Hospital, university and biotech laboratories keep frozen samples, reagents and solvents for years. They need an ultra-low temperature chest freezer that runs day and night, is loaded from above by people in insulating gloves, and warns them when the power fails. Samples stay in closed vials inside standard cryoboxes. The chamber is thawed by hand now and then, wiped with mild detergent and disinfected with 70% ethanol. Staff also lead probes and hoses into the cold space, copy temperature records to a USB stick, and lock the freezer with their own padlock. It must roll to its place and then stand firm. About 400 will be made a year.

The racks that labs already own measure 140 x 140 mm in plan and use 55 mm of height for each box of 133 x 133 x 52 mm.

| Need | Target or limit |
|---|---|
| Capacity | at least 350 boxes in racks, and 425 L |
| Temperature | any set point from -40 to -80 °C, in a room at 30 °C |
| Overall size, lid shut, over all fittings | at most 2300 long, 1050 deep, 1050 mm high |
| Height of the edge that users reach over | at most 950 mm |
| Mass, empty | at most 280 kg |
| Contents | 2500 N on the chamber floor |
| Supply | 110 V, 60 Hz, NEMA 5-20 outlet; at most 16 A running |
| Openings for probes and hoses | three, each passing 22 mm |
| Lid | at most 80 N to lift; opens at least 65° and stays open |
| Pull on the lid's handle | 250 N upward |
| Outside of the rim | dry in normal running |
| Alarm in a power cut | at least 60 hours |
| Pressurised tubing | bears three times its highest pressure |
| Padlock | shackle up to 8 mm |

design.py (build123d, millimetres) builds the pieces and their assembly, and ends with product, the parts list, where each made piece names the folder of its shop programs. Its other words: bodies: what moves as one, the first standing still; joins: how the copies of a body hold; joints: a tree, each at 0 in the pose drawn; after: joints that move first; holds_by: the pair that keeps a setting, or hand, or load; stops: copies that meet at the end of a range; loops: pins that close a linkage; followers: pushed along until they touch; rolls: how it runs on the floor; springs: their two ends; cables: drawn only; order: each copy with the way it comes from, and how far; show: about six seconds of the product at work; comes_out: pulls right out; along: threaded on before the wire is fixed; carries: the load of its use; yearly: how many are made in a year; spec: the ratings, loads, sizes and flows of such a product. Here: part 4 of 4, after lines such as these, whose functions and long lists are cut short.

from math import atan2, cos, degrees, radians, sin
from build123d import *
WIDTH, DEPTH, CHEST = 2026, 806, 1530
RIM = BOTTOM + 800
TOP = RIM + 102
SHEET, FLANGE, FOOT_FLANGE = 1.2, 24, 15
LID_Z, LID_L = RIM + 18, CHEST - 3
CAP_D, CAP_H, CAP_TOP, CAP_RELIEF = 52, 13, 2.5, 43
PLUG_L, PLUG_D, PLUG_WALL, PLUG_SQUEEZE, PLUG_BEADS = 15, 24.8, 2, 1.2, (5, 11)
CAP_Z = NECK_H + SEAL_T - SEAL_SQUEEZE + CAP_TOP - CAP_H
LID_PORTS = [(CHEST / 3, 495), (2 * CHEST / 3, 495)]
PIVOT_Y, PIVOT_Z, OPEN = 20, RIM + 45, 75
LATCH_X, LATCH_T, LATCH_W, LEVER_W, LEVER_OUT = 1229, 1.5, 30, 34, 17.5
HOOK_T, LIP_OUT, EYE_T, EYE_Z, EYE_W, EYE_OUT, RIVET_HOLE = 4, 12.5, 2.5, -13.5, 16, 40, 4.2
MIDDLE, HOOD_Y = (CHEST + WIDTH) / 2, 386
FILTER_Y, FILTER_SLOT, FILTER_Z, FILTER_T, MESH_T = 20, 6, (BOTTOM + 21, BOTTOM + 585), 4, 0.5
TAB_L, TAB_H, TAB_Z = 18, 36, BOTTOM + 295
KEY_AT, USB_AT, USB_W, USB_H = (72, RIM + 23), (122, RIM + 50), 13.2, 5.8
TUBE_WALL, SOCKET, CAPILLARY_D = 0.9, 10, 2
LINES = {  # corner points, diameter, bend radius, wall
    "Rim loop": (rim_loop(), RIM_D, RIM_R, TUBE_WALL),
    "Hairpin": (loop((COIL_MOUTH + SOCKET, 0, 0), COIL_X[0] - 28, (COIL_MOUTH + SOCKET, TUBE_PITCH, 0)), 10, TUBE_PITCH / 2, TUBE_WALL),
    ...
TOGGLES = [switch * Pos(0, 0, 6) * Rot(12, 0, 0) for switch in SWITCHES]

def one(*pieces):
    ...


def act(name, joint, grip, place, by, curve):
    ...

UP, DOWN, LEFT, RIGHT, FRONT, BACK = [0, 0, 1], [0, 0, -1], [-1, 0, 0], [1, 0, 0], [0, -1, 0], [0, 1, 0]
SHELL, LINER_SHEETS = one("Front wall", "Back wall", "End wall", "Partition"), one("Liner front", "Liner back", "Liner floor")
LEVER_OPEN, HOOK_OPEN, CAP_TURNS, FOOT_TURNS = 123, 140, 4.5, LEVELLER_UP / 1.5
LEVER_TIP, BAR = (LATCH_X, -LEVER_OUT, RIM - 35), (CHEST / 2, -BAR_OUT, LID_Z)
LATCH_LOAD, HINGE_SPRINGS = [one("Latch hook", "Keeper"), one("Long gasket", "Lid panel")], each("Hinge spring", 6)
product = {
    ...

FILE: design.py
    "carries": [{"on": one("Liner floor"), "newtons": 2500}],
    "spec": {
        "size": [WIDTH + TAB_L, None, TOP + CAP_Z + CAP_H], "grams": 240000, "volts": 110, "watts": 1500,  # the mass holds for foam of 42 g a litre
        "wetted": LINER_SHEETS + one("Lid panel"), "meets": ["water", "ethanol"], "range_c": [-86, 30],
        "flows": [{"of": "refrigerant", "bar": bar, "bore": CAPILLARY_D - 2 * LINES[f"{stage} capillary"][3], "in": list(LINES[f"{stage} discharge"][0][0]), "out": list(LINES[f"{stage} suction"][0][-1])}
                  for stage, bar in (("High", 25.8), ("Low", 24.1))],
        "loads": [{"on": "Handle bar-1", "newtons": 250, "way": UP, "at": list(BAR)}],
        "acts": [
            act("switch on", "power", "Toggle", (TOGGLES[0] * Pos(0, 0, 17)).position, ["the switch's own detent"], [[0, 0], [10, 6], [14, -3], [24, 0]]),
            act("freezer latch", "latch", "Latch lever", LEVER_TIP, LATCH_LOAD, [[0, 6], [8, 3], [15, 0], [35, -4], [60, 0.5], [LEVER_OPEN, 0.5]]),
            act("swing the hook clear", "hook", "Latch hook", (LATCH_X, -LIP_OUT - 5, RIM + 26), [], [[0, 0.1], [HOOK_OPEN, 0.1]]),
            act("open the lid", "lid", "Handle bar", BAR, HINGE_SPRINGS + ["suction"], [[0, 70], [15, 29], [35, 17], [55, 4], [OPEN, -11]]),
            act("shut the lid", "lid", "Handle bar", BAR, HINGE_SPRINGS, [[OPEN, 17], [55, 4], [30, -9], [0, -23]]),
            act("lay the hook on the keeper", "hook", "Latch hook", (LATCH_X, -LIP_OUT - 5, RIM + 26), [], [[HOOK_OPEN, 0.1], [0, 0.1]]),
            act("shut the freezer latch", "latch", "Latch lever", LEVER_TIP, LATCH_LOAD, [[LEVER_OPEN, 0.5], [60, 0.5], [35, 10], [12, 4], [4, 1], [0, 0]]),
            act("unscrew a port cap", "cap 1", "Port cap", (LID_PORTS[0][0] + CAP_D / 2, LID_PORTS[0][1], TOP + CAP_Z + 3), [one("Cap seal", "Port neck")],
                [[0, 1800], [72, 5], [360 * CAP_TURNS, 5]]),
            act("pull a port plug", "plug 1", "Port plug", (LID_PORTS[0][0] + 18, LID_PORTS[0][1], LID_Z + SHEET - 0.5), [one("Port plug", "Lid sleeve")], [[0, 55], [PLUG_BEADS[0], 28], [PLUG_BEADS[1], 2], [PLUG_L, 0]]),
            act("draw the filter", "filter", "Filter frame", (WIDTH + TAB_L / 2, FILTER_Y, TAB_Z), [one("Filter frame", "Filter guide")], [[0, 2], [WIDTH - CHEST, 1.5]]),
            {"act": "unlock the console", "mate": "tubular key", "from": 0, "to": 90, "grip": "Key barrel-1", "at": [WIDTH + 4, *KEY_AT], "hold": "Chest floor-1",
             "by": ["the lock's own pins"], "curve": [[0, 20], [30, 80], [60, 20], [90, 20]], "source": "worked"},
            act("fold the console back", "console", "Console skin", (MIDDLE, 8, LID_Z), [], [[0, 19], [45, 17], [90, 3], [135, -12], [180, -19]])]},
}
